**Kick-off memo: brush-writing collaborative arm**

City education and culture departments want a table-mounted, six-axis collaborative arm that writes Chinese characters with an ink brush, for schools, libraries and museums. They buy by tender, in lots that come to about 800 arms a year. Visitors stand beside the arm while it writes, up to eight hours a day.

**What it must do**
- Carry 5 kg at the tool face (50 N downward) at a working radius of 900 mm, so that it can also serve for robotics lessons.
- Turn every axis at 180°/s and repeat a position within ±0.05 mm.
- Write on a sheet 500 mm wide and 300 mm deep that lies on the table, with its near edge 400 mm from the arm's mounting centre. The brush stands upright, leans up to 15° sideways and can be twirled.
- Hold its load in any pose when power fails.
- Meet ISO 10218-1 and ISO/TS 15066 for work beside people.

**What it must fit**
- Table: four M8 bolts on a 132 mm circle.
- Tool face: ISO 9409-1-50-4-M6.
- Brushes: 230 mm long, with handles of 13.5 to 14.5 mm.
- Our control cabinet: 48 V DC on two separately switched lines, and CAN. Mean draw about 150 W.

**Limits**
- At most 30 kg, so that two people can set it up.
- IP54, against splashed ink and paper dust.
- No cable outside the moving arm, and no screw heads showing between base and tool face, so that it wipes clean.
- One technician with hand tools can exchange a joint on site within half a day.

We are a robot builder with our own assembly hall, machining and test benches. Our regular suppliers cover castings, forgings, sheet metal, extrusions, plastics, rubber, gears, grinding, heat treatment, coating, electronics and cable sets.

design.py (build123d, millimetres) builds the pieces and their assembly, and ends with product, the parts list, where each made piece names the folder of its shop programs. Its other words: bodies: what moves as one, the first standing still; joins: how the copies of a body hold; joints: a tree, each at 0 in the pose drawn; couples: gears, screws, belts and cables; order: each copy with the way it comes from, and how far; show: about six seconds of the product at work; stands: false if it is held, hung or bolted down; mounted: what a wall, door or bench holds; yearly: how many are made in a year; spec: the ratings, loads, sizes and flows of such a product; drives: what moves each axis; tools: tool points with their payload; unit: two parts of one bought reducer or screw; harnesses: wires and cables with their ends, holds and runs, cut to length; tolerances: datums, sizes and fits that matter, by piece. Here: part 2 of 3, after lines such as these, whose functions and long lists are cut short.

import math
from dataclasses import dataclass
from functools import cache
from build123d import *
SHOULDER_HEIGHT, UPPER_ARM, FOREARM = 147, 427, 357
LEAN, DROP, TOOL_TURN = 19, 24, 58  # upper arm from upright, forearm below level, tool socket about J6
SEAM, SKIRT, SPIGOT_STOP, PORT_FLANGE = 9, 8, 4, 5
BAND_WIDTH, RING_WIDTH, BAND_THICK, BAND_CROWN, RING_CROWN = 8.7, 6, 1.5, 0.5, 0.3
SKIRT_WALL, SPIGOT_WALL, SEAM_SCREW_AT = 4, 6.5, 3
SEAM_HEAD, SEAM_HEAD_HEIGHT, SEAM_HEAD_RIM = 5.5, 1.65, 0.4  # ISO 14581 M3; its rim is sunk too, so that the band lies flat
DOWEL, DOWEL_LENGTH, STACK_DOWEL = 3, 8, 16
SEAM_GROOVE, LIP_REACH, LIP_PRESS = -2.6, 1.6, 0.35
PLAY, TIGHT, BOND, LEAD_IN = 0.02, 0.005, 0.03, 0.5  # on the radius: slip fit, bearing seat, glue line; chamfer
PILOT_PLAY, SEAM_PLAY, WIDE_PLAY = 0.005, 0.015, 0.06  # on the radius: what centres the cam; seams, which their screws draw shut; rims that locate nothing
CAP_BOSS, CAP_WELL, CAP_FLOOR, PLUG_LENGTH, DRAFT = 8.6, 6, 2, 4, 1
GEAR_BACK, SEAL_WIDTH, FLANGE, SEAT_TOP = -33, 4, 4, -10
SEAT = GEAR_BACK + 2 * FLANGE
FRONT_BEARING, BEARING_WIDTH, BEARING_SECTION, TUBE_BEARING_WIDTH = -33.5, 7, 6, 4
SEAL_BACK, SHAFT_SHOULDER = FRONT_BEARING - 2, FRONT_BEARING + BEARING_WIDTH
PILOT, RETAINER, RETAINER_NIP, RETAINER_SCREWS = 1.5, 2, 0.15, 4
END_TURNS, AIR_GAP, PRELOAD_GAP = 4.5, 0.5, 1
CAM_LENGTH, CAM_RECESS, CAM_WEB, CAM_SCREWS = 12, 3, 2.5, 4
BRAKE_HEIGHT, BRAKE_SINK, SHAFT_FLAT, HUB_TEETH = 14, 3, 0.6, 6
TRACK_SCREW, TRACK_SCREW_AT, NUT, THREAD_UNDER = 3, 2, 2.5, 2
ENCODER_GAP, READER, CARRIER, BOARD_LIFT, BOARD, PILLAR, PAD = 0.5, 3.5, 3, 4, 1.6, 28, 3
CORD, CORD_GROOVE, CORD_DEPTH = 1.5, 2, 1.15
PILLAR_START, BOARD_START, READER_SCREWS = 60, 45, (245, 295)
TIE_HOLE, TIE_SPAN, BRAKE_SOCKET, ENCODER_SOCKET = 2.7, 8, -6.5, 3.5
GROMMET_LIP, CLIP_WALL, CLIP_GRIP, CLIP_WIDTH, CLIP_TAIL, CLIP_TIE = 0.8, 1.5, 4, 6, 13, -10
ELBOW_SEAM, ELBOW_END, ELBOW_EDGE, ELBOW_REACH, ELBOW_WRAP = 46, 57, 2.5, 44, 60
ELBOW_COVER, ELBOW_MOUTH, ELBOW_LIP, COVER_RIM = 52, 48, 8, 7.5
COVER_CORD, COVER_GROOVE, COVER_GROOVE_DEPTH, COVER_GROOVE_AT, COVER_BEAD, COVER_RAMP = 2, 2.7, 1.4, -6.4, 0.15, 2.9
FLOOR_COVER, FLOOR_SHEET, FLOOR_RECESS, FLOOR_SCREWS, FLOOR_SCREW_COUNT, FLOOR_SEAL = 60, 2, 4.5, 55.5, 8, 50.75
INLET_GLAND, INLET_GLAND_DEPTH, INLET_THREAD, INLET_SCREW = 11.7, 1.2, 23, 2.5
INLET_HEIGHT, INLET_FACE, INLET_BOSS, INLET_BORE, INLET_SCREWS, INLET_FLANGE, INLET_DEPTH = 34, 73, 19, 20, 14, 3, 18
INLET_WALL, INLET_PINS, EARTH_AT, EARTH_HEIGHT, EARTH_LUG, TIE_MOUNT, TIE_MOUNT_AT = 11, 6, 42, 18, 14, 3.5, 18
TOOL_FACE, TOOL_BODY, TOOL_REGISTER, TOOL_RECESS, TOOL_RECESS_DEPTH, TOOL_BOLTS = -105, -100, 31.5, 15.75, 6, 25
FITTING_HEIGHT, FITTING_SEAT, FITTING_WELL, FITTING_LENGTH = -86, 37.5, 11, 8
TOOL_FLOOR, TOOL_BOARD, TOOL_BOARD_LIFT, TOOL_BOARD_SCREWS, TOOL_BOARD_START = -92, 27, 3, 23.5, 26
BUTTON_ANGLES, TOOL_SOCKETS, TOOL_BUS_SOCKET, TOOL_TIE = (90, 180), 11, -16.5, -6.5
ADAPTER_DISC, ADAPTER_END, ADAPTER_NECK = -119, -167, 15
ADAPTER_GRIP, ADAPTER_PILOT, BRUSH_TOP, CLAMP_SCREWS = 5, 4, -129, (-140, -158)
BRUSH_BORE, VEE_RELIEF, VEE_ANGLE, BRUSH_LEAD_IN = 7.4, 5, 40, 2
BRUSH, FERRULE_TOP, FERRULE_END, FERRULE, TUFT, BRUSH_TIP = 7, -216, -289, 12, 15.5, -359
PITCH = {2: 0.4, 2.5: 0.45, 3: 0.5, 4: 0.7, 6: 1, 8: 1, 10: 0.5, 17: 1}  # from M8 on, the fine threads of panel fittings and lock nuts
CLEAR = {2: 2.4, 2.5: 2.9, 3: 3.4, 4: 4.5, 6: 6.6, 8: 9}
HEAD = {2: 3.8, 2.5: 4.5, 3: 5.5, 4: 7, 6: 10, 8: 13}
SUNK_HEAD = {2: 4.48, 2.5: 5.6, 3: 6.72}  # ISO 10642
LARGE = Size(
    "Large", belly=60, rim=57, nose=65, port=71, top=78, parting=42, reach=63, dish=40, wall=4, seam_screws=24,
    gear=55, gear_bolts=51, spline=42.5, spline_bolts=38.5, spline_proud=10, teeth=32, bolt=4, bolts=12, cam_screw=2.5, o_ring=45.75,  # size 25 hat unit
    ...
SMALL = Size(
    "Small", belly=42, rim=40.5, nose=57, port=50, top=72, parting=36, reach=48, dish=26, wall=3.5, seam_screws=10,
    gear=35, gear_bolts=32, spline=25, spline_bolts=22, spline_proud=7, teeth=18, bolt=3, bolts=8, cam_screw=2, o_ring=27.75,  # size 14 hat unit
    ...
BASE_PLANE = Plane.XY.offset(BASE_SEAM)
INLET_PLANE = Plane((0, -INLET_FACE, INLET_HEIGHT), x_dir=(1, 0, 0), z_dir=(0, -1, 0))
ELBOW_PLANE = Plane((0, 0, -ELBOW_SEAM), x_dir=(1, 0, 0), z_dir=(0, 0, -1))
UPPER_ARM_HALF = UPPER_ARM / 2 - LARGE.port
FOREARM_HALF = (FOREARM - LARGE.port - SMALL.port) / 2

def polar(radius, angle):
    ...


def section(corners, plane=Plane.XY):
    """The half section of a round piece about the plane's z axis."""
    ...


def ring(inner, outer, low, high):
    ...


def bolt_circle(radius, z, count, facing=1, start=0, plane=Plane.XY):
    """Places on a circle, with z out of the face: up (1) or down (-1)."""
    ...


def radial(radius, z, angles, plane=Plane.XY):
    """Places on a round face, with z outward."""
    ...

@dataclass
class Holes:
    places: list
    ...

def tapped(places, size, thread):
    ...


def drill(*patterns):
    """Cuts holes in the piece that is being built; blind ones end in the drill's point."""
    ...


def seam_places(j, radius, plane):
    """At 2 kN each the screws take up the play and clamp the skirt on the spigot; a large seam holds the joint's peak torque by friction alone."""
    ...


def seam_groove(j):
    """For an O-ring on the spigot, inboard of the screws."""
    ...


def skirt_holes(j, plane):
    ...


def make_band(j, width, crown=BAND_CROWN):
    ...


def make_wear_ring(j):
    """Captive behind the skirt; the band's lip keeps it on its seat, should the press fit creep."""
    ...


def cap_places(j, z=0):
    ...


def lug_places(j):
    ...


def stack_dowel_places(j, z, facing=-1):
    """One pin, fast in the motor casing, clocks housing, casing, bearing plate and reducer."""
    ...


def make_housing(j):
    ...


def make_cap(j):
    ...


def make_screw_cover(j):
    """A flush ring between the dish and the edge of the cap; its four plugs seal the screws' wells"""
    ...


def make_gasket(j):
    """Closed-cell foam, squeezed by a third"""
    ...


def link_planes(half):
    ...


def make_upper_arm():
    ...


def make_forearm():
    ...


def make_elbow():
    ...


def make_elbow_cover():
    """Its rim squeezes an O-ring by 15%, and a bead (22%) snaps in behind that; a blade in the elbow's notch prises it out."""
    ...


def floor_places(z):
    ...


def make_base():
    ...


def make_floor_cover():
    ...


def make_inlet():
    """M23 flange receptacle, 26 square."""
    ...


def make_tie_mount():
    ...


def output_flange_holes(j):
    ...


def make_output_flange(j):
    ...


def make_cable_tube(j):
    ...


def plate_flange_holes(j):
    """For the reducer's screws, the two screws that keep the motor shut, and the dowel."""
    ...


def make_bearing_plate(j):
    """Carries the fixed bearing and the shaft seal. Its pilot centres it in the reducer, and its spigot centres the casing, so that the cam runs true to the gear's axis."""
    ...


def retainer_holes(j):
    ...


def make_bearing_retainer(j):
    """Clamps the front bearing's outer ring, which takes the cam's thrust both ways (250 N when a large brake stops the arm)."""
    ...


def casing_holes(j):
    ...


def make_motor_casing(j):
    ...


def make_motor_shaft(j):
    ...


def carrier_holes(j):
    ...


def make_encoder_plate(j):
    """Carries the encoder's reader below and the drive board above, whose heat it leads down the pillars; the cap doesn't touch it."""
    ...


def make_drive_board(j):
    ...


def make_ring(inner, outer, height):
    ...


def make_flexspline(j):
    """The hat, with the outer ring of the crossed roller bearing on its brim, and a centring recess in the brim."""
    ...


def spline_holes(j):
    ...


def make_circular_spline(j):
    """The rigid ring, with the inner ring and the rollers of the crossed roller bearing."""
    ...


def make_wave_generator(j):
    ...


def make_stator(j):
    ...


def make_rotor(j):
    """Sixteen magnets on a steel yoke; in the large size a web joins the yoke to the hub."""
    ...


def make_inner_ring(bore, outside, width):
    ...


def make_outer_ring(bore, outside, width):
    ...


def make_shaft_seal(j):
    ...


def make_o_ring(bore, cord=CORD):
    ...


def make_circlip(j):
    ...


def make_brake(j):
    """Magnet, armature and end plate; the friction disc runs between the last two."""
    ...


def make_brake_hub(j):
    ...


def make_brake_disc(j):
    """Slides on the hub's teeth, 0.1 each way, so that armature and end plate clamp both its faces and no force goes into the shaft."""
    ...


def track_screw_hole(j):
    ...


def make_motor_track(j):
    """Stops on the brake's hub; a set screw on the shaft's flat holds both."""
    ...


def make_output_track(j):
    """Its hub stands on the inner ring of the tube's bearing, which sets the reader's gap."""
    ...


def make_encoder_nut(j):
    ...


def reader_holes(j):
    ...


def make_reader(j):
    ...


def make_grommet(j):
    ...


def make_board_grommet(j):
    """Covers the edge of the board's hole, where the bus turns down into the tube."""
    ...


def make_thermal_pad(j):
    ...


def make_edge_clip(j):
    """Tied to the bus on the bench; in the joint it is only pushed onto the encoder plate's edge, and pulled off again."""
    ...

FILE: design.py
# ---------------------------------------------------------------- tool flange and brush


def tool_flange_outline():
    j, floor = SMALL, TOOL_FACE + TOOL_RECESS_DEPTH
    end = j.seam + SKIRT
    return [(0, floor), (TOOL_RECESS, floor), (TOOL_RECESS, TOOL_FACE, LEAD_IN), (TOOL_REGISTER, TOOL_FACE, LEAD_IN), (TOOL_REGISTER, TOOL_BODY), (j.rim, TOOL_BODY, 1.5),
            (j.rim, j.seam), (j.skirt, j.seam), (j.skirt, end, 0.3), (j.spigot, end, LEAD_IN), (j.spigot, j.flange_back), (j.throat, j.flange_back, LEAD_IN),
            (j.throat, TOOL_FLOOR), (0, TOOL_FLOOR)]


def tool_face_holes():
    """Four M6 and the 6 H7 pin hole of ISO 9409-1."""
    return [tapped(bolt_circle(TOOL_BOLTS, TOOL_FACE, 4, -1, 45), 6, 8.5), Holes(bolt_circle(TOOL_BOLTS, TOOL_FACE, 1, -1), 6, 7, reamed=True)]


def tool_board_holes():
    return tapped(bolt_circle(TOOL_BOARD_SCREWS, TOOL_FLOOR, 4, 1, TOOL_BOARD_START), 2.5, 6.5)


def fitting_holes():
    return tapped(radial(FITTING_SEAT, FITTING_HEIGHT, (0, *BUTTON_ANGLES)), 8, 12)


def make_tool_flange():
    with BuildPart() as flange:
        revolve(section(tool_flange_outline()))
        revolve(section(seam_groove(SMALL), Plane.XY.offset(SMALL.seam)), mode=Mode.SUBTRACT)
        with Locations(*fitting_holes().places):
            Cylinder(FITTING_WELL / 2, 5, align=(Align.CENTER, Align.CENTER, Align.MIN), mode=Mode.SUBTRACT)
        drill(*tool_face_holes(), tool_board_holes(), fitting_holes(), *skirt_holes(SMALL, Plane.XY.offset(SMALL.seam)))
    return flange.part


def make_tool_board():
    with BuildPart() as board:
        with BuildSketch():
            Circle(TOOL_BOARD)
            with PolarLocations(TOOL_BOARD_SCREWS, 4, TOOL_BOARD_START):
                Circle(1.35, mode=Mode.SUBTRACT)
            with Locations((0, TOOL_TIE)), GridLocations(TIE_SPAN, 0, 2, 1):
                Circle(TIE_HOLE / 2, mode=Mode.SUBTRACT)
        extrude(amount=BOARD)
    return board.part


def make_tool_socket():
    """M8 socket, eight contacts."""
    with BuildPart() as socket:
        revolve(section([(0, -FITTING_LENGTH), (4, -FITTING_LENGTH, LEAD_IN), (4, 0), (5, 0), (5, 5, LEAD_IN), (3.6, 5), (3.6, 1), (2.7, 1), (2.7, 4), (0, 4)]))
        with BuildSketch(Plane.XY.offset(4)):
            Circle(0.35)
            with PolarLocations(1.7, 7):
                Circle(0.35)
        extrude(amount=-4, mode=Mode.SUBTRACT)
    return socket.part


def make_teach_button():
    with BuildPart() as button:
        revolve(section([(0, -FITTING_LENGTH), (4, -FITTING_LENGTH, LEAD_IN), (4, 0), (5, 0), (5, 2.5, LEAD_IN), (3.5, 2.5), (3.5, 4, LEAD_IN), (0, 4)]))
    return button.part


def adapter_outline():
    pilot, top, cone = TOOL_RECESS - PLAY, TOOL_FACE + ADAPTER_PILOT, BRUSH_LEAD_IN / math.tan(math.radians(30))
    bore = BRUSH - 0.25
    return [(bore + BRUSH_LEAD_IN, ADAPTER_END), (ADAPTER_NECK, ADAPTER_END, 1.5), (ADAPTER_NECK, ADAPTER_DISC), (TOOL_REGISTER, ADAPTER_DISC, 1), (TOOL_REGISTER, TOOL_FACE, LEAD_IN),
            (pilot, TOOL_FACE), (pilot, top, LEAD_IN), (BRUSH - 1.5, top), (BRUSH - 1.5, BRUSH_TOP), (bore, BRUSH_TOP), (bore, ADAPTER_END + cone)]


def brush_socket():
    """Two bores (radius, x of the centre) whose common edges are a vee opposite the set screws: it centres a handle of 14, and takes 13.5 to 14.5."""
    x, y = polar(BRUSH, VEE_ANGLE)
    return [(radius, x - math.sqrt(radius**2 - y**2)) for radius in (BRUSH_BORE, VEE_RELIEF)]


def adapter_holes():
    return [Holes(bolt_circle(TOOL_BOLTS, TOOL_FACE, 4, 1, 45), CLEAR[6], TOOL_FACE - ADAPTER_DISC + 1),
            Holes(bolt_circle(TOOL_BOLTS, TOOL_FACE, 1), 5.98, 8, reamed=True),
            tapped([place for z in CLAMP_SCREWS for place in radial(ADAPTER_NECK, z, [180])], 4, 10)]


def make_brush_adapter():
    with BuildPart() as adapter:
        revolve(section(adapter_outline()))
        with BuildSketch(Plane.XY.offset(ADAPTER_DISC)):
            with PolarLocations(TOOL_BOLTS, 4, 45):
                Circle(HEAD[6] / 2 + 0.25)
        extrude(amount=TOOL_FACE - ADAPTER_GRIP - ADAPTER_DISC, mode=Mode.SUBTRACT)
        with BuildSketch(Plane.XY.offset(ADAPTER_END)):
            for radius, x in brush_socket():
                with Locations((x, 0)):
                    Circle(radius)
        extrude(amount=BRUSH_TOP - ADAPTER_END, mode=Mode.SUBTRACT)
        drill(*adapter_holes())
    return adapter.part


def make_brush_handle():
    with BuildPart() as handle:
        revolve(section([(0, FERRULE_TOP - 15), (BRUSH - 2, FERRULE_TOP - 15), (BRUSH - 2, FERRULE_TOP), (BRUSH, FERRULE_TOP), (BRUSH, BRUSH_TOP, LEAD_IN), (0, BRUSH_TOP)]))
    return handle.part


def make_brush_ferrule():
    with BuildPart() as ferrule:
        with BuildSketch(Plane.XZ):
            with BuildLine():
                side = Spline((BRUSH + 1, FERRULE_TOP), (BRUSH + 2, FERRULE_TOP - 20), (FERRULE - 0.5, FERRULE_END + 28), (FERRULE, FERRULE_END))
                Polyline(side @ 1, (FERRULE - 2, FERRULE_END), (FERRULE - 2, FERRULE_END + 15), (0, FERRULE_END + 15),
                         (0, FERRULE_TOP - 15), (BRUSH - 2, FERRULE_TOP - 15), (BRUSH - 2, FERRULE_TOP), side @ 0)
            make_face()
        revolve()
    return ferrule.part


def make_brush_tuft():
    with BuildPart() as tuft:
        with BuildSketch(Plane.XZ):
            with BuildLine():
                side = Spline((FERRULE - 0.5, FERRULE_END), (TUFT, FERRULE_END - 21), (TUFT - 5, BRUSH_TIP + 25), (0.4, BRUSH_TIP))
                Polyline(side @ 1, (0, BRUSH_TIP), (0, FERRULE_END + 15), (FERRULE - 2, FERRULE_END + 15), (FERRULE - 2, FERRULE_END), side @ 0)
            make_face()
        revolve()
    return tuft.part


# ---------------------------------------------------------------- standard parts


def screw(outline, top, key, depth):
    with BuildPart() as piece:
        revolve(section(outline))
        with BuildSketch(Plane.XY.offset(top)):
            RegularPolygon(key / 2, 6, major_radius=False)
        extrude(amount=-depth, mode=Mode.SUBTRACT)
    return piece.part


def make_cap_screw(d, length):
    return screw([(0, -length), (d / 2, -length, 0.12 * d), (d / 2, 0), (HEAD[d] / 2, 0), (HEAD[d] / 2, d, 0.1 * d), (0, d)], d, 0.8 * d, 0.55 * d)


def make_button_screw(d, length):
    return screw([(0, -length), (d / 2, -length, 0.12 * d), (d / 2, 0), (0.95 * d, 0), (0.87 * d, 0.22 * d), (0.42 * d, 0.55 * d), (0, 0.55 * d)], 0.55 * d, 0.66 * d, 0.35 * d)


def make_sunk_screw(d, length, head):
    return screw([(0, -length), (d / 2, -length, 0.1 * d), (d / 2, (d - head) / 2), (head / 2, 0), (0, 0)], 0, 0.66 * d, 0.4 * d)


def make_seam_screw(d, length):
    return screw([(0, -length), (d / 2, -length, 0.1 * d), (d / 2, -SEAM_HEAD_HEIGHT), (SEAM_HEAD / 2, -SEAM_HEAD_RIM), (SEAM_HEAD / 2, 0), (0, 0)], 0, 0.66 * d, 0.4 * d)


def make_set_screw(d, length):
    return screw([(0, -length), (d / 2, -length, 0.12 * d), (d / 2, 0), (0, 0)], 0, d / 2, d / 2)


def make_dowel(d, length):
    with BuildPart() as pin:
        revolve(section([(0, 0), (d / 2, 0, 0.1 * d), (d / 2, length, 0.1 * d), (0, length)]))
    return pin.part


STUD, SOCKET_DEPTH = 6, 8


def make_pillar(d, length):
    """A hexagon standoff, with a stud below and a thread above."""
    with BuildPart() as pillar:
        with BuildSketch():
            RegularPolygon(HEAD[d] / 2, 6, major_radius=False, rotation=30)
        extrude(amount=length)
        revolve(section([(0, -STUD), (d / 2, -STUD, 0.3), (d / 2, 0), (0, 0)]))
        revolve(section(ring(0, d / 2, length - SOCKET_DEPTH, length)), mode=Mode.SUBTRACT)
    return pillar.part


# ---------------------------------------------------------------- where the joints stand

X, Y, Z = Vector(1, 0, 0), Vector(0, 1, 0), Vector(0, 0, 1)
UP_ARM, OUT_ARM = Vector(0, *polar(1, 90 - LEAN)), Vector(0, *polar(1, -DROP))
SHOULDER = Z * SHOULDER_HEIGHT - X * LARGE.offset
ELBOW = SHOULDER + UP_ARM * UPPER_ARM
BEND = ELBOW + X * (ELBOW_SEAM - LARGE.seam)
WRIST = BEND + OUT_ARM * FOREARM


def frame(origin, port, axis):
    return Plane(origin, x_dir=port, z_dir=axis).location


SIZES = [LARGE] * 3 + [SMALL] * 3
HOUSINGS = [frame(Z * SHOULDER_HEIGHT, -X, Z), frame(SHOULDER, UP_ARM, -X), frame(ELBOW, -UP_ARM, -X),
            frame(WRIST, -OUT_ARM, X), frame(WRIST - X * SMALL.offset, X, -Y), frame(WRIST + (Y - X) * SMALL.offset, -Y, Z)]
PORTS = [place * j.port_plane.location for place, j in zip(HOUSINGS, SIZES)]
AT_ELBOW = frame(BEND, OUT_ARM, X)
AT_TOOL = HOUSINGS[5] * Rot(0, 0, TOOL_TURN)
# The skirts that the six output flanges enter, then the two of the upper arm and the two of the forearm
SEAMS = [BASE_PLANE.location, PORTS[0], AT_ELBOW * ELBOW_PLANE.location, PORTS[4], PORTS[5], AT_TOOL * Pos(0, 0, SMALL.seam),
         PORTS[1], PORTS[2], AT_ELBOW * LARGE.port_plane.location, PORTS[3]]
SEAM_SIZES = SIZES + [LARGE] * 2 + [SMALL] * 2
OUTPUTS = [seam * Pos(0, 0, -j.seam) for seam, j in zip(SEAMS, SIZES)]


def up(z):
    return Pos(0, 0, z)


def fitted(j, piece, *places, on=HOUSINGS):
    """Copies of a piece in the three joints of one size."""
    return [joint * place * piece for joint, size in zip(on, SIZES) if size is j for place in places or [Pos()]]


def seal_places(j):
    return [seam * up(SEAM_GROOVE + CORD_GROOVE / 2) for seam, size in zip(SEAMS, SEAM_SIZES) if size is j]


def pad_places(j):
    return [Pos(x, y, j.carrier + CARRIER) * Rot(0, 0, angle) for x, y, angle in j.bridges]


def in_all(piece, places):
    """Copies of a piece that both sizes share; places(j) are its places in one joint."""
    return [joint * place * piece for joint, j in zip(HOUSINGS, SIZES) for place in places(j)]


if __name__ == "__main__":
    L, S = LARGE, SMALL
    seam_screw, dowel, standoff = make_seam_screw(3, 10), make_dowel(DOWEL, DOWEL_LENGTH), make_pillar(3, PILLAR)
    assembly = Compound(children=[
        make_base(),  # Base-1
        up(FLOOR_RECESS - FLOOR_SHEET) * make_floor_cover(),  # Floor cover-1
        *floor_places(FLOOR_RECESS - FLOOR_SHEET) * make_button_screw(3, 8),  # Floor screw
        up(FLOOR_RECESS + CORD_DEPTH / 2) * make_o_ring(2 * FLOOR_SEAL - CORD),  # Floor seal-1
        INLET_PLANE.location * up(-INLET_GLAND_DEPTH / 2) * make_o_ring(INLET_BORE),  # Connector seal-1
        Pos(0, TIE_MOUNT_AT, FLOOR_RECESS) * make_tie_mount(),  # Tie mount-1
        INLET_PLANE.location * make_inlet(),  # Base connector-1
        *bolt_circle(INLET_SCREWS, INLET_FLANGE, 4, 1, 45, INLET_PLANE) * make_cap_screw(INLET_SCREW, 8),  # Connector screw
        *bolt_circle(EARTH_AT, EARTH_HEIGHT - 1, 1, -1) * make_cap_screw(4, 8),  # Earth screw
        SEAMS[6] * up(UPPER_ARM_HALF) * make_upper_arm(),  # Upper arm-1
        *SEAMS[6:8] * make_band(L, RING_WIDTH, RING_CROWN),  # Upper arm ring
        AT_ELBOW * make_elbow(),  # Elbow-1
        AT_ELBOW * up(ELBOW_END) * make_elbow_cover(),  # Elbow cover-1
        AT_ELBOW * up(ELBOW_END + COVER_GROOVE_AT + COVER_GROOVE / 2) * make_o_ring(2 * ELBOW_MOUTH - 1, COVER_CORD),  # Elbow cover seal-1
        *seal_places(L) * make_o_ring(2 * L.spigot - 1),  # Large seam seal
        *seal_places(S) * make_o_ring(2 * S.spigot - 1),  # Small seam seal
        SEAMS[8] * up(FOREARM_HALF) * make_forearm(),  # Forearm-1
        *SEAMS[8:] * make_band(S, RING_WIDTH, 0),  # Forearm ring
        *SEAMS[:3] * make_band(L, BAND_WIDTH),  # Large band
        *SEAMS[3:6] * make_band(S, BAND_WIDTH),  # Small band
        *[place * seam_screw for seam, j in zip(SEAMS, SEAM_SIZES) for place in seam_places(j, j.skirt, Plane(seam))],  # Seam screw
        *[seam * Pos(j.dowel, 0, -SPIGOT_STOP - DOWEL_LENGTH / 2) * dowel for seam, j in zip(SEAMS, SEAM_SIZES)],  # Seam dowel
        *fitted(L, make_housing(L)),  # Large housing
        *fitted(L, make_cap(L)),  # Large cap
        *fitted(L, make_gasket(L)),  # Large gasket
        *fitted(L, make_screw_cover(L), up(L.top)),  # Large screw cover
        *fitted(L, make_wear_ring(L)),  # Large wear ring
        *fitted(L, make_output_flange(L), on=OUTPUTS),  # Large output flange
        *fitted(L, make_cap_screw(L.bolt, 20), *output_flange_holes(L).places, on=OUTPUTS),  # Large flange screw
        *fitted(L, make_cable_tube(L), on=OUTPUTS),  # Large cable tube
        *fitted(L, make_grommet(L), up(L.flange_back) * Rot(180, 0, 0), up(L.tube_back), on=OUTPUTS),  # Large grommet
        *fitted(L, make_circular_spline(L), on=OUTPUTS),  # Large circular spline
        *fitted(L, make_flexspline(L)),  # Large flexspline
        *fitted(L, make_wave_generator(L)),  # Large wave generator
        *fitted(L, make_cap_screw(L.bolt, 10 * L.bolt), *bolt_circle(L.gear_bolts, L.gear_front, L.bolts, -1)),  # Large gear screw
        *fitted(L, make_cap_screw(L.cam_screw, 6), *bolt_circle(L.cam_bolts, L.cam_front + CAM_RECESS, CAM_SCREWS, -1)),  # Large cam screw
        *fitted(L, make_bearing_plate(L)),  # Large bearing plate
        *fitted(L, make_bearing_retainer(L), up(SHAFT_SHOULDER)),  # Large bearing retainer
        *fitted(L, make_shaft_seal(L), up(SEAL_BACK - SEAL_WIDTH)),  # Large shaft seal
        *fitted(L, make_o_ring(2 * L.o_ring - CORD), up(GEAR_BACK + CORD_DEPTH / 2)),  # Large O-ring
        *fitted(L, make_motor_casing(L)),  # Large motor casing
        *fitted(L, make_stator(L)),  # Large stator
        *fitted(L, make_rotor(L)),  # Large rotor
        *fitted(L, make_motor_shaft(L)),  # Large motor shaft
        *fitted(L, make_inner_ring(L.shaft, L.bearing, BEARING_WIDTH), up(FRONT_BEARING), up(L.rear_bearing)),  # Large bearing inner
        *fitted(L, make_outer_ring(L.shaft, L.bearing, BEARING_WIDTH), up(FRONT_BEARING), up(L.rear_bearing)),  # Large bearing outer
        *fitted(L, make_ring(L.bearing - 3, L.bearing - 0.5, PRELOAD_GAP), up(L.rear_bearing + BEARING_WIDTH)),  # Large wave washer
        *fitted(L, make_inner_ring(L.tube_journal, L.tube_bearing, TUBE_BEARING_WIDTH), up(L.tube_seat)),  # Large tube bearing inner
        *fitted(L, make_outer_ring(L.tube_journal, L.tube_bearing, TUBE_BEARING_WIDTH), up(L.tube_seat)),  # Large tube bearing outer
        *fitted(L, make_circlip(L), up(FRONT_BEARING - L.clip)),  # Large circlip
        *fitted(L, make_brake(L), up(L.casing_back)),  # Large brake
        *fitted(L, make_brake_hub(L), up(L.casing_back + 1)),  # Large brake hub
        *fitted(L, make_brake_disc(L), up(L.casing_back)),  # Large brake disc
        *fitted(L, make_motor_track(L), up(L.brake_back + 1)),  # Large motor encoder ring
        *fitted(L, make_output_track(L)),  # Large output encoder ring
        *fitted(L, make_encoder_nut(L), up(L.tracks)),  # Large encoder nut
        *fitted(L, make_reader(L), up(L.tracks + ENCODER_GAP)),  # Large encoder reader
        *fitted(L, make_encoder_plate(L), up(L.carrier)),  # Large encoder plate
        *fitted(L, make_drive_board(L), up(L.board_at)),  # Large drive board
        *fitted(L, make_board_grommet(L), up(L.board_at)),  # Large board grommet
        *fitted(L, make_thermal_pad(L), *pad_places(L)),  # Large thermal pad
        *fitted(L, make_edge_clip(L), Pos(L.plate_flat, 0, L.carrier)),  # Large edge clip
        *fitted(S, make_housing(S)),  # Small housing
        *fitted(S, make_cap(S)),  # Small cap
        *fitted(S, make_gasket(S)),  # Small gasket
        *fitted(S, make_screw_cover(S), up(S.top)),  # Small screw cover
        *fitted(S, make_wear_ring(S)),  # Small wear ring
        *fitted(S, make_output_flange(S), on=OUTPUTS),  # Small output flange
        *fitted(S, make_cap_screw(S.bolt, 20), *output_flange_holes(S).places, on=OUTPUTS),  # Small flange screw
        *fitted(S, make_cable_tube(S), on=OUTPUTS),  # Small cable tube
        *fitted(S, make_grommet(S), up(S.flange_back) * Rot(180, 0, 0), up(S.tube_back), on=OUTPUTS),  # Small grommet
        *fitted(S, make_circular_spline(S), on=OUTPUTS),  # Small circular spline
        *fitted(S, make_flexspline(S)),  # Small flexspline
        *fitted(S, make_wave_generator(S)),  # Small wave generator
        *fitted(S, make_cap_screw(S.bolt, 10 * S.bolt), *bolt_circle(S.gear_bolts, S.gear_front, S.bolts, -1)),  # Small gear screw
        *fitted(S, make_cap_screw(S.cam_screw, 6), *bolt_circle(S.cam_bolts, S.cam_front + CAM_RECESS, CAM_SCREWS, -1)),  # Small cam screw
        *fitted(S, make_bearing_plate(S)),  # Small bearing plate
        *fitted(S, make_bearing_retainer(S), up(SHAFT_SHOULDER)),  # Small bearing retainer
        *fitted(S, make_shaft_seal(S), up(SEAL_BACK - SEAL_WIDTH)),  # Small shaft seal
        *fitted(S, make_o_ring(2 * S.o_ring - CORD), up(GEAR_BACK + CORD_DEPTH / 2)),  # Small O-ring
        *fitted(S, make_motor_casing(S)),  # Small motor casing
        *fitted(S, make_stator(S)),  # Small stator
        *fitted(S, make_rotor(S)),  # Small rotor
        *fitted(S, make_motor_shaft(S)),  # Small motor shaft
        *fitted(S, make_inner_ring(S.shaft, S.bearing, BEARING_WIDTH), up(FRONT_BEARING), up(S.rear_bearing)),  # Small bearing inner
        *fitted(S, make_outer_ring(S.shaft, S.bearing, BEARING_WIDTH), up(FRONT_BEARING), up(S.rear_bearing)),  # Small bearing outer
        *fitted(S, make_ring(S.bearing - 3, S.bearing - 0.5, PRELOAD_GAP), up(S.rear_bearing + BEARING_WIDTH)),  # Small wave washer
        *fitted(S, make_inner_ring(S.tube_journal, S.tube_bearing, TUBE_BEARING_WIDTH), up(S.tube_seat)),  # Small tube bearing inner
        *fitted(S, make_outer_ring(S.tube_journal, S.tube_bearing, TUBE_BEARING_WIDTH), up(S.tube_seat)),  # Small tube bearing outer
        *fitted(S, make_circlip(S), up(FRONT_BEARING - S.clip)),  # Small circlip
        *fitted(S, make_brake(S), up(S.casing_back)),  # Small brake
        *fitted(S, make_brake_hub(S), up(S.casing_back + 1)),  # Small brake hub
        *fitted(S, make_brake_disc(S), up(S.casing_back)),  # Small brake disc
        *fitted(S, make_motor_track(S), up(S.brake_back + 1)),  # Small motor encoder ring
        *fitted(S, make_output_track(S)),  # Small output encoder ring
        *fitted(S, make_encoder_nut(S), up(S.tracks)),  # Small encoder nut
        *fitted(S, make_reader(S), up(S.tracks + ENCODER_GAP)),  # Small encoder reader
        *fitted(S, make_encoder_plate(S), up(S.carrier)),  # Small encoder plate
        *fitted(S, make_drive_board(S), up(S.board_at)),  # Small drive board
        *fitted(S, make_board_grommet(S), up(S.board_at)),  # Small board grommet
        *fitted(S, make_thermal_pad(S), *pad_places(S)),  # Small thermal pad
        *fitted(S, make_edge_clip(S), Pos(S.plate_flat, 0, S.carrier)),  # Small edge clip
        *in_all(make_sunk_screw(2, 6, SUNK_HEAD[2]), lambda j: [up(SHAFT_SHOULDER) * place for place in retainer_holes(j).places]),  # Retainer screw
        *in_all(make_sunk_screw(2, 6, SUNK_HEAD[2]), lambda j: plate_flange_holes(j)[1].places),  # Casing screw
        *in_all(make_dowel(DOWEL, STACK_DOWEL), lambda j: stack_dowel_places(j, SEAT + FLANGE)),  # Casing dowel
        *in_all(make_cap_screw(2.5, 16), lambda j: bolt_circle(j.brake_bolts, j.brake_back - BRAKE_SINK, 3)),  # Brake screw
        *in_all(make_set_screw(2.5, TRACK_SCREW), lambda j: radial(j.tail - SHAFT_FLAT + TRACK_SCREW, j.brake_back + 1 + TRACK_SCREW_AT, [0])),  # Encoder set screw
        *in_all(standoff, lambda j: casing_holes(j)[1].places),  # Pillar
        *in_all(make_sunk_screw(3, 8, SUNK_HEAD[3]), lambda j: [up(j.carrier) * place for place in carrier_holes(j)[0].places]),  # Plate screw
        *in_all(make_sunk_screw(2.5, 6, SUNK_HEAD[2.5]), lambda j: [up(j.carrier) * place for place in carrier_holes(j)[1].places]),  # Reader screw
        *in_all(make_cap_screw(3, 10), lambda j: bolt_circle(j.posts, j.board_at + BOARD, 4, 1, BOARD_START)),  # Board screw
        *in_all(make_ring(1.6, 3, BOARD_LIFT), lambda j: bolt_circle(j.posts, j.carrier + CARRIER, 4, 1, BOARD_START)),  # Board spacer
        *in_all(standoff, lambda j: lug_places(j)[2:]),  # Cap post
        *in_all(make_cap_screw(3, 8), lambda j: cap_places(j, j.cap_seat + CAP_FLOOR)),  # Cap screw
        AT_TOOL * make_tool_flange(),  # Tool flange-1
        *[AT_TOOL * place for place in tool_board_holes().places] * make_ring(1.35, 2.5, TOOL_BOARD_LIFT),  # Tool spacer
        AT_TOOL * up(TOOL_FLOOR + TOOL_BOARD_LIFT) * make_tool_board(),  # Tool board-1
        *[AT_TOOL * place * up(TOOL_BOARD_LIFT + BOARD) for place in tool_board_holes().places] * make_cap_screw(2.5, 10),  # Tool board screw
        AT_TOOL * fitting_holes().places[0] * make_tool_socket(),  # Tool socket-1
        *[AT_TOOL * place for place in fitting_holes().places[1:]] * make_teach_button(),  # Teach button
        AT_TOOL * make_brush_adapter(),  # Brush adapter-1
        AT_TOOL * Pos(TOOL_BOLTS, 0, TOOL_FACE - 7) * make_dowel(6, 12),  # Adapter dowel-1
        *bolt_circle(TOOL_BOLTS, TOOL_FACE - ADAPTER_GRIP, 4, -1, 45, Plane(AT_TOOL)) * make_cap_screw(6, 12),  # Adapter screw
        *[AT_TOOL * place for place in adapter_holes()[2].places] * make_set_screw(4, ADAPTER_NECK - BRUSH),  # Brush screw
        AT_TOOL * make_brush_handle(),  # Brush handle-1
        AT_TOOL * make_brush_ferrule(),  # Brush ferrule-1
        AT_TOOL * make_brush_tuft(),  # Brush tuft-1
    ])


# ---------------------------------------------------------------- pieces

CAST, BAR, SHEET = "aluminium A356", "aluminium 6061-T6", "aluminium 5052-H32"
GREY, WHITE, BLUE = "#bebfbd", "#f3efe8", "#27427c"
RATIO = 101  # 200 and 202 teeth, with the flexspline held


def made(name, material, finish, **more):
    return {name: {"folder": name.lower().replace(" ", "_"), "material": material, "finish": finish, **more}}


def unit(name, material, finish, grams, **more):
    return {"bought": name, "material": material, "finish": finish, "grams": grams, **more}


def thread(d, start, end, male=True):
    return {"male": male, "d": d, "pitch": PITCH[d], "from": [0, 0, start], "to": [0, 0, end]}


def threads_of(holes):
    return [{"male": False, "d": holes.tap, "pitch": PITCH[holes.tap], "from": place.position, "to": (place * up(-holes.thread)).position} for place in holes.places]


def pillar(d, length, grams):
    return unit(f"hexagon standoff M{d}x{length:g}, male-female", BAR, "aluminium", grams,
                threads=[thread(d, 0, -STUD), thread(d, length, length - SOCKET_DEPTH, False)])


def joint_pieces(j, body_colour, cap_colour, gear, motor, brake, bearing, tube_bearing, encoder):
    """Each unit is its name and the grams of its parts."""
    n, steel = j.name, "bearing steel 100Cr6"
    return {
        **made(f"{n} housing", CAST, f"{body_colour} paint"),
        **made(f"{n} cap", "ABS", f"{cap_colour} plastic"),
        **made(f"{n} gasket", "foam", f"{cap_colour} rubber"),
        **made(f"{n} screw cover", "TPE", f"{cap_colour} plastic"),
        **made(f"{n} band", "silicone", f"{BLUE} rubber"),
        **made(f"{n} wear ring", "PTFE", "white plastic"),
        **made(f"{n} output flange", BAR, "aluminium"),
        **made(f"{n} cable tube", BAR, "aluminium", threads=[thread(2 * j.tube_journal, j.tube_back, j.tracks - THREAD_UNDER)]),
        **made(f"{n} bearing plate", BAR, "aluminium"),
        **made(f"{n} bearing retainer", SHEET, "aluminium"),
        **made(f"{n} motor casing", BAR, "aluminium"),
        **made(f"{n} motor shaft", "alloy steel 42CrMo4", "steel"),
        **made(f"{n} encoder plate", SHEET, "aluminium"),
        **made(f"{n} drive board", "FR4", "green plastic"),
        f"{n} flexspline": unit(gear[0], steel, "steel", gear[1]),
        f"{n} circular spline": unit(gear[0], steel, "steel", gear[2], threads=threads_of(spline_holes(j))),
        f"{n} wave generator": unit(gear[0], steel, "blackened steel", gear[3]),
        f"{n} stator": unit(motor[0], "electrical steel M270-35A", "copper", motor[1]),
        f"{n} rotor": unit(motor[0], "steel C45", "chrome", motor[2]),
        f"{n} brake": unit(brake[0], "steel C45", "zinc steel", brake[1]),
        f"{n} brake hub": unit(brake[0], "steel C45", "blackened steel", brake[2]),
        f"{n} brake disc": unit(brake[0], "steel C45", "blackened steel", brake[3]),
        f"{n} bearing inner": unit(bearing[0], steel, "steel", bearing[1]),
        f"{n} bearing outer": unit(bearing[0], steel, "steel", bearing[2]),
        f"{n} tube bearing inner": unit(tube_bearing[0], steel, "steel", tube_bearing[1]),
        f"{n} tube bearing outer": unit(tube_bearing[0], steel, "steel", tube_bearing[2]),
        f"{n} motor encoder ring": unit(f"magnetic encoder ring {2 * j.motor_track} mm on hub, 17 bit", "stainless steel 430", "dark grey plastic", encoder[0], threads=threads_of(track_screw_hole(j))),
        f"{n} output encoder ring": unit(f"magnetic encoder ring {2 * j.output_track} mm on hub, absolute, 19 bit", "stainless steel 430", "dark grey plastic", encoder[1]),
        f"{n} encoder nut": unit(f"thin lock nut M{2 * j.tube_journal:g}x{PITCH[2 * j.tube_journal]}, {j.nut} across flats", "brass C360", "brass", 2.5 if j is LARGE else 1,
                                 threads=[thread(2 * j.tube_journal, 0, NUT, False)]),
        f"{n} encoder reader": unit(f"two-track encoder reader for {2 * j.motor_track} mm rings, SPI, 3.3 V 0.2 W, with leads", BAR, "green plastic", encoder[2], threads=threads_of(reader_holes(j))),
        f"{n} shaft seal": unit(f"radial shaft seal {2 * j.shaft}x{2 * j.seal}x{SEAL_WIDTH}", "rubber NBR", "black rubber", 3),  # drawn as fitted, without the oversize of its case and the grip of its lip
        f"{n} O-ring": {"bought": f"ORING {2 * j.o_ring - CORD:g}x{CORD}"},
        f"{n} seam seal": {"bought": f"ORING {2 * j.spigot - 1:g}x{CORD}"},
        f"{n} wave washer": unit(f"bearing preload wave washer for a {2 * j.bearing} mm bore, 2.5 high when free", "spring steel", "blackened steel", 1),  # drawn flat, at its fitted height
        f"{n} circlip": unit(f"circlip for shafts, without lugs, SW {2 * j.shaft:g}x{j.clip}", "spring steel", "blackened steel", 2.5 if j is LARGE else 1, flexible=True),
        f"{n} board grommet": unit(f"open grommet for a {2 * j.board_hole} mm hole in a {BOARD} mm panel", "rubber NBR", "black rubber", 0.4),
        f"{n} thermal pad": unit(f"self-adhesive thermal pad {j.pad[0]}x{j.pad[1]}x{PAD + 0.5}, 5 W/m K", "silicone", "grey rubber", 1.1 if j is LARGE else 0.4),  # drawn as the switches squeeze it
        f"{n} edge clip": unit(f"edge clip with cable tie, for {CARRIER} mm sheet and a bundle of {2 * j.bundle:.0f}, heat-stabilised", "PA6", "black plastic", 0.5),
        f"{n} grommet": unit(f"cable grommet for a {2 * j.tube_bore} mm bore", "rubber NBR", "black rubber", 0.4),
        f"{n} flange screw": {"bought": f"ISO4762 M{j.bolt}x20"},
        f"{n} gear screw": {"bought": f"ISO4762 M{j.bolt}x{10 * j.bolt}"},
        f"{n} cam screw": {"bought": f"ISO4762 M{j.cam_screw}x6"},
    }


BRUSH_NAME = "calligraphy brush, 230 long, goat hair"
PIECES = {
    **made("Base", CAST, f"{GREY} paint"),
    **made("Floor cover", SHEET, "aluminium"),
    **made("Upper arm", CAST, f"{GREY} paint"),
    **made("Upper arm ring", "silicone", f"{BLUE} rubber"),
    **made("Elbow", CAST, f"{WHITE} paint"),
    **made("Elbow cover", "ABS", f"{WHITE} plastic"),
    **made("Forearm", CAST, f"{WHITE} paint"),
    **made("Forearm ring", "silicone", f"{WHITE} rubber"),
    **made("Tool flange", BAR, "aluminium"),
    **made("Tool board", "FR4", "green plastic"),
    **made("Brush adapter", BAR, "#c9c8c3 paint"),
    **joint_pieces(LARGE, GREY, WHITE,
                   gear=("strain wave reducer, size 25 hat type, 100:1, with crossed roller bearing", 720, 400, 190),
                   motor=("frameless brushless motor 85x22, 48 V, 1.9 N m, 0.11 N m/A, 3200 rpm", 500, 195),
                   brake=("spring-applied brake 72x14, 48 V 9 W, 2.5 N m", 290, 26, 24),
                   bearing=("ball bearing 6806-2Z, 30x42x7", 9, 17), tube_bearing=("ball bearing 6703-2RS, 17x23x4", 1.5, 2.5), encoder=(45, 20, 6)),

    **joint_pieces(SMALL, WHITE, GREY,
                   gear=("strain wave reducer, size 14 hat type, 100:1, with crossed roller bearing", 240, 140, 40),
                   motor=("frameless brushless motor 50x14, 48 V, 0.5 N m, 0.1 N m/A, 3200 rpm", 135, 30),
                   brake=("spring-applied brake 44x14, 48 V 5 W, 0.4 N m", 90, 19, 5),
                   bearing=("ball bearing 6804-2Z, 20x32x7", 6, 12), tube_bearing=("ball bearing 6700-2RS, 10x15x4", 0.7, 1.2), encoder=(25, 10, 4)),
    "Seam screw": unit("ISO 14581 M3x10 countersunk Torx screw, 10.9, pre-coated", "bolt steel 23MnB4", "zinc steel", 0.6, threads=[thread(3, -SEAM_HEAD_HEIGHT, -10)]),
    "Seam dowel": {"bought": f"ISO2338 {DOWEL}x{DOWEL_LENGTH}"},
    "Retainer screw": {"bought": "ISO10642 M2x6"},
    "Casing screw": {"bought": "ISO10642 M2x6"},
    "Casing dowel": {"bought": f"ISO2338 {DOWEL}x{STACK_DOWEL}"},
    "Encoder set screw": {"bought": f"ISO4026 M2.5x{TRACK_SCREW}"},
    "Brake screw": {"bought": "ISO4762 M2.5x16"},
    "Pillar": pillar(3, PILLAR, 2),
    "Plate screw": {"bought": "ISO10642 M3x8"},
    "Reader screw": {"bought": "ISO10642 M2.5x6"},
    "Board screw": {"bought": "ISO4762 M3x10"},
    "Board spacer": unit(f"spacer sleeve 3.2x6x{BOARD_LIFT}", BAR, "aluminium", 0.2),
    "Cap post": pillar(3, PILLAR, 2),
    "Floor seal": {"bought": f"ORING {2 * FLOOR_SEAL - CORD:g}x{CORD}"},
    "Connector seal": {"bought": f"ORING {INLET_BORE}x{CORD}"},
    "Elbow cover seal": {"bought": f"ORING {2 * ELBOW_MOUTH - 1}x{COVER_CORD}"},
    "Cap screw": {"bought": "ISO4762 M3x8"},
    "Floor screw": {"bought": "ISO7380 M3x8"},
    "Tie mount": unit("self-adhesive cable tie mount 12.5x12.5", "PA6", "white plastic", 0.5),
    "Base connector": unit("M23 flange receptacle, 8 + PE, 160 V 8 A", "zinc", "chrome", 55),
    "Connector screw": {"bought": f"ISO4762 M{INLET_SCREW}x8"},
    "Earth screw": {"bought": "ISO4762 M4x8"},
    "Tool spacer": unit(f"spacer sleeve 2.7x5x{TOOL_BOARD_LIFT}", "stainless steel 303", "stainless steel", 0.3),
    "Tool board screw": {"bought": "ISO4762 M2.5x10"},
    "Tool socket": unit("M8 panel socket with seal, IP67, 8 contacts, 30 V 1.5 A, with leads", "brass C360", "blackened steel", 5, threads=[thread(8, 0, -FITTING_LENGTH)]),
    "Teach button": unit("8 mm push button with seal, IP65, contact 24 V 0.1 A, ring light a bare 2 V 20 mA LED, with leads", "stainless steel 303", "stainless steel", 4, threads=[thread(8, 0, -FITTING_LENGTH)]),
    "Adapter dowel": {"bought": "ISO2338 6x12"},
    "Adapter screw": {"bought": "ISO4762 M6x12"},
    "Brush screw": {"bought": f"ISO4026 M4x{ADAPTER_NECK - BRUSH}"},
    "Brush handle": unit(BRUSH_NAME, "bamboo", "#b9824f paint", 10),
    "Brush ferrule": unit(BRUSH_NAME, "bakelite", "black plastic", 22),
    "Brush tuft": unit(BRUSH_NAME, "felt", "#d9cdb0 plastic", 8),
}


# ---------------------------------------------------------------- tolerances, on the sizes as drawn

BORED, TURNED, MILLED, COAXIAL = "JS7", "js6", [-0.024, 0.012], 0.02  # skirts; spigots and pilots; the links' spigots; the zone for what centres the cam


def seam_fit(j, plane, band, height=SEAM_SCREW_AT):
    return {"at": plane.from_local_coords((j.spigot, 0, height)), "size": band}


def skirt_fits(j, plane):
    """The bore on both sides of the O-ring's groove."""
    return [seam_fit(j, plane, BORED), seam_fit(j, plane, BORED, (SEAM_GROOVE - SPIGOT_STOP) / 2)]


def cam_fits(*seats):
    """Each seat is (radius, height, band)."""
    return {"features": [{"at": [radius, 0, z], "size": band, "position": COAXIAL} for radius, z, band in seats]}


def joint_tolerances(j):
    n, bore, lap = j.name, j.stator + BOND, SEAT - FLANGE / 2
    return {
        f"{n} housing": {"datums": [[j.gear - 1, 0, SEAT], [0, 0, 1 - j.nose]], "features": skirt_fits(j, j.port_plane)},
        f"{n} output flange": {"features": [seam_fit(j, Plane.XY.offset(j.seam), TURNED)]},
        f"{n} bearing plate": cam_fits((j.pilot - PILOT_PLAY, GEAR_BACK - PILOT / 2, TURNED), (bore - PILOT_PLAY, lap, TURNED),
                                       (j.bearing - TIGHT, FRONT_BEARING + BEARING_WIDTH / 2, "JS6")),
        f"{n} motor casing": cam_fits((bore, lap, "H6"), (j.bearing + TIGHT, j.rear_bearing + BEARING_WIDTH / 2, "JS6")),
    }


TOLERANCES = {
    "Base": {"features": skirt_fits(LARGE, BASE_PLANE)},
    "Upper arm": {"features": [seam_fit(LARGE, plane, MILLED) for plane in link_planes(UPPER_ARM_HALF)]},
    "Elbow": {"features": skirt_fits(LARGE, ELBOW_PLANE) + skirt_fits(SMALL, LARGE.port_plane)},
    "Forearm": {"features": [seam_fit(SMALL, plane, MILLED) for plane in link_planes(FOREARM_HALF)]},
    "Tool flange": {"features": skirt_fits(SMALL, Plane.XY.offset(SMALL.seam))},
    **joint_tolerances(LARGE),
    **joint_tolerances(SMALL),
}


# ---------------------------------------------------------------- bodies, joins and order

LINKS = ["base", "shoulder", "upper arm", "forearm", "wrist 1", "wrist 2", "tool"]
AXES = ["J1", "J2", "J3", "J4", "J5", "J6"]
HOUSED_IN, DRIVES_ON = [1, 2, 2, 3, 4, 5], [0, 1, 3, 4, 5, 6]  # the link of each joint's housing, and of its output flange
PORT_SEAMS = [1, 6, 7, 9, 3, 4]
TRAVEL, AS_DRAWN = [360, 360, 160, 360, 360, 360], [0, LEAN, 90 - LEAN + DROP, DROP, 90, TOOL_TURN]


def own(i, piece, count=1):
    """The copies of a piece in joint i; a name in lower case is a piece of that joint's size."""
    name, first = (piece, i) if piece in PIECES else (f"{SIZES[i].name} {piece}", i % 3)
    return [f"{name}-{first * count + k + 1}" for k in range(count)]


def one(i, piece):
    return own(i, piece)[0]


def several(piece, count, first=0):
    return [f"{piece}-{first + k + 1}" for k in range(count)]


def seam_screws(k):
    return several("Seam screw", SEAM_SIZES[k].seam_screws, sum(j.seam_screws for j in SEAM_SIZES[:k]))


def seam_seal(k):
    return f"{SEAM_SIZES[k].name} seam seal-{SEAM_SIZES[:k + 1].count(SEAM_SIZES[k])}"


def point(place, x, y, z):
    return (place * Pos(x, y, z)).position


def way(place, x=0, y=0, z=1):
    return point(place, x, y, z) - place.position


def with_housing(i):
    counts = {"gear screw": SIZES[i].bolts, "bearing outer": 2, "thermal pad": 3, "Retainer screw": RETAINER_SCREWS, "Casing screw": 2, "Brake screw": 3, "Pillar": 3,
              "Plate screw": 3, "Reader screw": 2, "Board screw": 4, "Board spacer": 4, "Cap post": 2, "Cap screw": 4}
    single = ["housing", "cap", "screw cover", "gasket", "wear ring", "flexspline", "bearing plate", "bearing retainer", "shaft seal", "O-ring", "motor casing", "Casing dowel",
              "stator", "wave washer", "brake", "encoder reader", "encoder plate", "drive board", "board grommet", "edge clip"]
    return [one(i, piece) for piece in single] + [copy for piece, count in counts.items() for copy in own(i, piece, count)]


def with_output(i):
    single = ["output flange", "cable tube", "circular spline", "tube bearing inner", "output encoder ring", "encoder nut", "band", "Seam dowel"]
    return [one(i, piece) for piece in single] + own(i, "flange screw", SIZES[i].bolts) + own(i, "grommet", 2) + seam_screws(i) + [seam_seal(i)]


def with_rotor(i):
    single = ["motor shaft", "rotor", "wave generator", "tube bearing outer", "circlip", "brake hub", "brake disc", "motor encoder ring", "Encoder set screw"]
    return [one(i, piece) for piece in single] + own(i, "cam screw", CAM_SCREWS) + own(i, "bearing inner", 2)


BRUSH_PARTS = ["Brush handle-1", "Brush ferrule-1", "Brush tuft-1"]
BODIES = {link: [] for link in LINKS} | {
    "base": ["Base-1", "Floor cover-1", "Tie mount-1", "Base connector-1", "Earth screw-1", "Floor seal-1", "Connector seal-1", *several("Floor screw", FLOOR_SCREW_COUNT), *several("Connector screw", 4)],
    "upper arm": ["Upper arm-1", *several("Upper arm ring", 2), *several("Seam dowel", 2, 6), *seam_screws(6), *seam_screws(7), seam_seal(6), seam_seal(7)],
    "forearm": ["Elbow-1", "Elbow cover-1", "Forearm-1", *several("Forearm ring", 2), *several("Seam dowel", 2, 8), *seam_screws(8), *seam_screws(9),
                "Elbow cover seal-1", seam_seal(8), seam_seal(9)],
    "tool": ["Tool flange-1", "Tool board-1", "Tool socket-1", "Brush adapter-1", "Adapter dowel-1", *BRUSH_PARTS, *several("Tool spacer", 4),
             *several("Tool board screw", 4), *several("Teach button", 2), *several("Adapter screw", 4), *several("Brush screw", 2)],
}
for index, axis_name in enumerate(AXES):
    BODIES[LINKS[HOUSED_IN[index]]] += with_housing(index)
    BODIES[LINKS[DRIVES_ON[index]]] += with_output(index)
    BODIES[f"{axis_name} rotor"] = with_rotor(index)


def joint_joins(i):
    # Glue between metals is retaining compound. Screws are set with thread locker, and the output flange on the circular spline with sealant; neither is listed
    pairs = [("stator", "motor casing", "glue"), ("rotor", "motor shaft", "glue"), ("cable tube", "output flange", "glue"), ("gasket", "cap", "glue"),
             ("shaft seal", "bearing plate", "press"), ("Casing dowel", "motor casing", "press"), ("Seam dowel", "output flange", "press"),
             ("wear ring", "housing", "press"), ("screw cover", "cap", "press"), ("edge clip", "encoder plate", "clamp")]
    return [*([one(i, a), one(i, b), how] for a, b, how in pairs),
            [own(i, "bearing outer", 2)[0], one(i, "bearing plate"), "press"],
            *([copy, one(i, "motor shaft"), "press"] for copy in own(i, "bearing inner", 2)),
            *([copy, one(i, "encoder plate"), "glue"] for copy in own(i, "thermal pad", 3)),
            *([copy, one(i, "cable tube"), "press"] for copy in own(i, "grommet", 2))]


def put(copies, source=None, travel=60):
    step = {"put": [copies] if isinstance(copies, str) else copies}
    return step if source is None else step | {"from": source, "travel": travel}


def group(name, *steps):
    return {"group": name, "steps": list(steps)}


def seal_step(k):
    return put(seam_seal(k), way(SEAMS[k]), 20)


def joint_steps(i):
    """A joint is built and run in on the bench, with its cap off. No ring is pressed through its balls: the front bearing goes into the plate by its outer ring,
    and a sleeve through the empty seal seat backs the inner ring while the shaft is pressed in."""
    j, name, rear, front = SIZES[i], AXES[i], way(HOUSINGS[i]), -way(HOUSINGS[i])
    bearings = [list(pair) for pair in zip(own(i, "bearing inner", 2), own(i, "bearing outer", 2))]
    grommets = own(i, "grommet", 2)
    return [
        group(f"{name} shaft", put(one(i, "motor shaft")), put(one(i, "rotor"), front, 80), put(bearings[1], rear)),
        group(f"{name} plate", put(one(i, "bearing plate")), put(bearings[0], rear, 30), put(one(i, "bearing retainer"), rear, 20), put(own(i, "Retainer screw", RETAINER_SCREWS), rear, 20),
              put(f"@{name} shaft", rear), put(one(i, "circlip"), front, 40), put(one(i, "shaft seal"), front, 40), put(one(i, "O-ring"), front, 40)),
        group(f"{name} motor", put(one(i, "motor casing")), put(one(i, "Casing dowel"), front, 20), put(one(i, "stator"), front), put(one(i, "wave washer"), front),
              put(f"@{name} plate", front, 90), put(own(i, "Casing screw", 2), front, 20),
              put([one(i, "brake"), one(i, "brake hub"), one(i, "brake disc")], rear), put(own(i, "Brake screw", 3), rear, 30),
              put(one(i, "motor encoder ring"), rear, 20), put(one(i, "Encoder set screw"), way(HOUSINGS[i], *X), 20), put(own(i, "Pillar", 3), rear, 40)),
        group(f"{name} output", put(one(i, "output flange")), put(one(i, "cable tube"), rear, 30), put(one(i, "Seam dowel"), front, 20), put(grommets[0], front, 20)),
        group(f"{name} reader", put(one(i, "encoder plate")), put(one(i, "encoder reader"), front, 20), put(own(i, "Reader screw", 2), rear, 20)),
        group(name, put(one(i, "housing")), seal_step(PORT_SEAMS[i]), put(f"@{name} motor", front, 130),
              put([one(i, "flexspline"), one(i, "circular spline"), one(i, "wave generator")], front),
              put(own(i, "gear screw", j.bolts), front), put(own(i, "cam screw", CAM_SCREWS), front, 20), put(one(i, "wear ring"), front, 20),
              put(f"@{name} output", front, 130), put(own(i, "flange screw", j.bolts), front, 30),
              put([one(i, "tube bearing inner"), one(i, "tube bearing outer")], rear), put(one(i, "output encoder ring"), rear), put(one(i, "encoder nut"), rear), put(grommets[1], rear),
              put(own(i, "Cap post", 2), rear), put(f"@{name} reader", rear), put(own(i, "Plate screw", 3), rear), put(own(i, "thermal pad", 3), rear),
              put(own(i, "Board spacer", 4), rear), put(one(i, "drive board"), rear), put(own(i, "Board screw", 4), rear), put(one(i, "board grommet"), rear)),
    ]


def seam_steps(k, band):
    """The screws of a seam, crosswise; then its band is stretched over them."""
    j, screws = SEAM_SIZES[k], seam_screws(k)
    places, half = seam_places(j, j.skirt, Plane(SEAMS[k])), j.seam_screws // 2
    return [*(put(screws[n], way(places[n]), 20) for first in range(half) for n in (first, first + half)), put(band, way(SEAMS[k]), 30)]


def clip_step(i):
    return {"put": [one(i, "edge clip")], "path": [way(HOUSINGS[i], CLIP_GRIP + LEAD_IN, 0, 0), way(HOUSINGS[i], 0, 0, 50)]}


def cap_steps(i):
    name, rear = f"{AXES[i]} cap", way(HOUSINGS[i])
    return [group(name, put(one(i, "cap")), put(one(i, "gasket"), -rear)), *(put(copies, rear, 70) for copies in (f"@{name}", own(i, "Cap screw", 4), one(i, "screw cover")))]


FITTINGS = dict(zip(["Tool socket-1", *several("Teach button", 2)], (AT_TOOL * place for place in fitting_holes().places)))
ORDER = [
    put("Base-1"), seal_step(0), put("Floor seal-1", -Z), put("Connector seal-1", -Y), put("Base connector-1", -Y), put(several("Connector screw", 4), -Y), put("Earth screw-1", -Z),
    *(step for i in range(6) for step in joint_steps(i)),
    put("@J1", Z), *seam_steps(0, one(0, "band")),
    group("floor", put("Floor cover-1"), put("Tie mount-1", Z)), put("@floor", -Z), put(several("Floor screw", FLOOR_SCREW_COUNT), -Z),
    put("@J2", -X), *seam_steps(1, one(1, "band")), clip_step(0),
    group("upper arm", put("Upper arm-1"), put("Seam dowel-7", -UP_ARM), put("Seam dowel-8", UP_ARM)),
    put("@upper arm", UP_ARM), *seam_steps(6, "Upper arm ring-1"),
    put("@J3", UP_ARM), *seam_steps(7, "Upper arm ring-2"), clip_step(1), clip_step(2),
    group("elbow", put("Elbow-1"), seal_step(2), seal_step(8), put("Elbow cover seal-1", X, 20)), put("@elbow", X), *seam_steps(2, one(2, "band")),
    group("forearm", put("Forearm-1"), put("Seam dowel-9", -OUT_ARM), put("Seam dowel-10", OUT_ARM)),
    put("@forearm", OUT_ARM), *seam_steps(8, "Forearm ring-1"),
    put("@J4", OUT_ARM), *seam_steps(9, "Forearm ring-2"), clip_step(3),
    put("@J5", -X), *seam_steps(3, one(3, "band")), clip_step(4),
    put("@J6", Y), *seam_steps(4, one(4, "band")), clip_step(5),
    group("tool flange", put("Tool flange-1"), seal_step(5), put(several("Tool spacer", 4), Z), put("Tool board-1", Z), put(several("Tool board screw", 4), Z),
          *(put(copy, way(place), 30) for copy, place in FITTINGS.items())),
    put("@tool flange", -Z), *seam_steps(5, one(5, "band")),
    *(step for i in range(6) for step in cap_steps(i)), put("Elbow cover-1", X),
    group("adapter", put("Brush adapter-1"), put("Adapter dowel-1", Z)), put("@adapter", -Z), put(several("Adapter screw", 4), -Z, 70),
    put(BRUSH_PARTS, -Z, 45), put(several("Brush screw", 2), way(AT_TOOL, -1, 0, 0)),
]


# ---------------------------------------------------------------- wiring

# Two rails of 48 V and CAN come from the control cabinet through the base connector, and run from drive to drive.
# +48V feeds the bridges and the tool board: 3 A in use, 11.5 A for the second in which J2 lifts its rated torque at full speed. The cabinet holds its slow 10 A fuse and the braking resistor.
# Up to J3 each pole is two AWG20 on two 5 A contacts. Beyond J3's outlet, which has a 3 A fuse as every drive has, it is one AWG22 on 3 A contacts.
# SAFE feeds the brakes, gate drivers and controllers: 0.5 A behind a 1 A fuse, on AWG26 and contacts of 1 A or more. Nothing in the arm joins it to +48V, so no motor can feed it.
# The stop button, a drive's trip and servo-off open both rails through the cabinet's two-channel safety relay: whatever the firmware does, the gates die and all six brakes close.
# From SAFE each drive makes 12 V, 0.1 A for its gate drivers and 3.3 V, 0.15 A for its controller and the reader of both encoders (socket J5).
# Each motor hangs on three half bridges (socket J3): rated torque takes 15.8 A in the large joints and 1.8 A in the small ones, peak torque 23 and 4.5 A, on plugs of 30 and 6 A.
# The brakes (socket J4) bear the full 48 V without end. They are released in turn and then held at half duty, a quarter of their power; each controller reads its switch back.
# The tool board makes 24 V, 0.5 A for the tool (socket J2, behind a 0.63 A fuse) and 3.3 V, 0.1 A for itself and the two teach buttons (sockets J3, J4).
FUSED = "+48V_OUT"
TOOL_BUS_PINS = ["+48V", "GND", "CANH", "CANL"]
INLET_NETS = {LARGE: ["+48V", "GND", "CANH", "SAFE", "+48V", "GND", "CANL"], SMALL: [*TOOL_BUS_PINS, "SAFE"]}
OUTLET_NETS = {LARGE: [*INLET_NETS[LARGE], FUSED], SMALL: [FUSED, *INLET_NETS[SMALL][1:]]}
MOTOR_PINS, BRAKE_PINS = ["U", "V", "W"], ["SAFE", "BRAKE"]
ENCODER_PINS = ["+3V3", "GND", "SCK", "MISO", "CS_MOTOR", "CS_OUTPUT"]
TOOL_PINS = ["RS485_A", "RS485_B", "DI2", "DI1", "+24V", "DO2", "DO1", "GND"]
BUS_COLOURS = {"+48V": "red", "GND": "black", "CANH": "yellow", "CANL": "green", "SAFE": "orange"}
CORE_COLOURS = ["white", "brown", "green", "yellow", "grey", "pink", "blue", "red"]  # DIN 47100
BUS_AMPS = [10, 10, 10, 3, 3, 3, 3]  # each length is laid out for its fuse
CUT = {LARGE: {"port": 29, "bare": 48, "tube": 12, "motor": 65, "brake": 45, "encoder": 28}, SMALL: {"port": 28, "bare": 38, "tube": 9, "motor": 60, "brake": 45, "encoder": 26}}  # free lengths


def button_pins(n):
    return [f"KEY{n}", "GND", f"LED{n}", "GND"]


def socket(i, ref):
    return {"board": one(i, "drive board"), "ref": ref}


def led(place, *points):
    return [point(place, *spot) for spot in points]


def leads(name, copy, place, start, out, via, length, plug, wires, after):
    """The wires that a bought unit comes with, ended in a keyed plug."""
    return {"name": name, "after": after,
            "ends": {"unit": {"on": copy, "by": "lead", "at": point(place, *start), "out": way(place, *out), "row": way(place, *(Y if out[0] else X))}, "plug": plug},
            "runs": [["unit", length, *led(place, *via), "plug"]],
            "wires": [[net, f"unit.{pin}", f"plug.{pin}", kind, amps] for pin, (net, kind, amps) in enumerate(wires, 1)]}


def joint_leads(i):
    j, place, name = SIZES[i], HOUSINGS[i], AXES[i]
    gauge, amps, bow = (14, 15.8, 16) if j is LARGE else (22, 4.5, 10)
    edge = lambda radius, x: -math.sqrt(radius**2 - x**2)
    return [leads(f"{name} motor", one(i, "stator"), place, (0, j.lead - 0.5, j.stator_back + END_TURNS), (0, 0, 1),
                  [(0, j.lead + 2, j.casing_back), (0, j.board_flat + bow, j.carrier + CARRIER)], CUT[j]["motor"], socket(i, "J3"),
                  [(net, f"AWG{gauge} PTFE {colour}", amps) for net, colour in zip(MOTOR_PINS, ("red", "white", "black"))], one(i, "drive board")),
            leads(f"{name} brake", one(i, "brake"), place, (BRAKE_SOCKET, edge(j.brake, BRAKE_SOCKET), j.casing_back + 7), (0, -1, 0),
                  [(BRAKE_SOCKET, -j.board_flat - 8, j.carrier)], CUT[j]["brake"], socket(i, "J4"),
                  [(net, "AWG26 PTFE blue", 0.2) for net in BRAKE_PINS], one(i, "drive board")),
            leads(f"{name} encoders", one(i, "encoder reader"), place, (ENCODER_SOCKET, edge(j.reader, ENCODER_SOCKET), j.carrier - READER / 2), (0, -1, 0),
                  [(ENCODER_SOCKET, -j.board_flat - 9, j.board_at - 3)], CUT[j]["encoder"], socket(i, "J5"),
                  [(net, f"AWG30 PTFE {colour}", 0.06) for net, colour in zip(ENCODER_PINS, CORE_COLOURS)], one(i, "drive board"))]


@dataclass
class Tail:
    """One end of a length of the bus: its plug, the tie behind it, and its way on from there. bare: from the tie to where a braid may start."""

    plug: dict
    nets: list
    length: float
    tie: dict
    via: list
    bare: float = 0


def by_port(i):
    """From a drive, down the clip on its encoder plate, to the port's middle; plugged once the seam is shut."""
    j, place, clip = SIZES[i], HOUSINGS[i], one(i, "edge clip")
    x = j.plate_flat + CLIP_WALL + j.bundle
    return Tail(socket(i, "J1") | {"after": clip}, INLET_NETS[j], CUT[j]["port"], {"by": clip, "at": point(place, x, 0, j.carrier + CLIP_TIE), "along": way(place), "after": clip},
                led(place, (j.casing + 3.4, 0, 19), (j.casing + 7.4, 0, 4), (j.port - SPIGOT_STOP, 0, 0)), CUT[j]["bare"])


def by_tube(i, **step):
    """From a drive, down the middle of its joint and out through the output flange; threaded and tested with the joint, on the bench."""
    j, place = SIZES[i], HOUSINGS[i]
    tie = {"tie": one(i, "drive board"), "at": point(place, -j.tie, 0, j.board_at + BOARD + GROMMET_LIP + j.bundle), "along": way(place, 1, 0, 0), **step}
    return Tail(socket(i, "J2") | {"fitted_in_place": True, **step}, OUTLET_NETS[j], CUT[j]["tube"], tie, led(place, (-2, 0, j.board_at - 1), (0, 0, j.tracks), (0, 0, j.spline_front)))


def bus_wires(k, first, second):
    """A wire to each pin of the inlet; an inlet with one pin for +48V takes it from the fused pin of the outlet."""
    pins = lambda nets, net: [pin for pin, name in enumerate(nets, 1) if name == net]
    wires, pairs = [], second.count("+48V")
    for net, colour in BUS_COLOURS.items():
        source = FUSED if net == "+48V" and pairs == 1 else net
        gauge, amps = ((20 if pairs > 1 else 22), BUS_AMPS[k] / pairs) if net in ("+48V", "GND") else (26, 1 if net == "SAFE" else 0.05)
        wires += [[net if source == net else f"{source}>{net}", f"in.{a}", f"out.{b}", f"AWG{gauge} flex PTFE {colour}", amps] for a, b in zip(pins(first, source), pins(second, net))]
    return wires
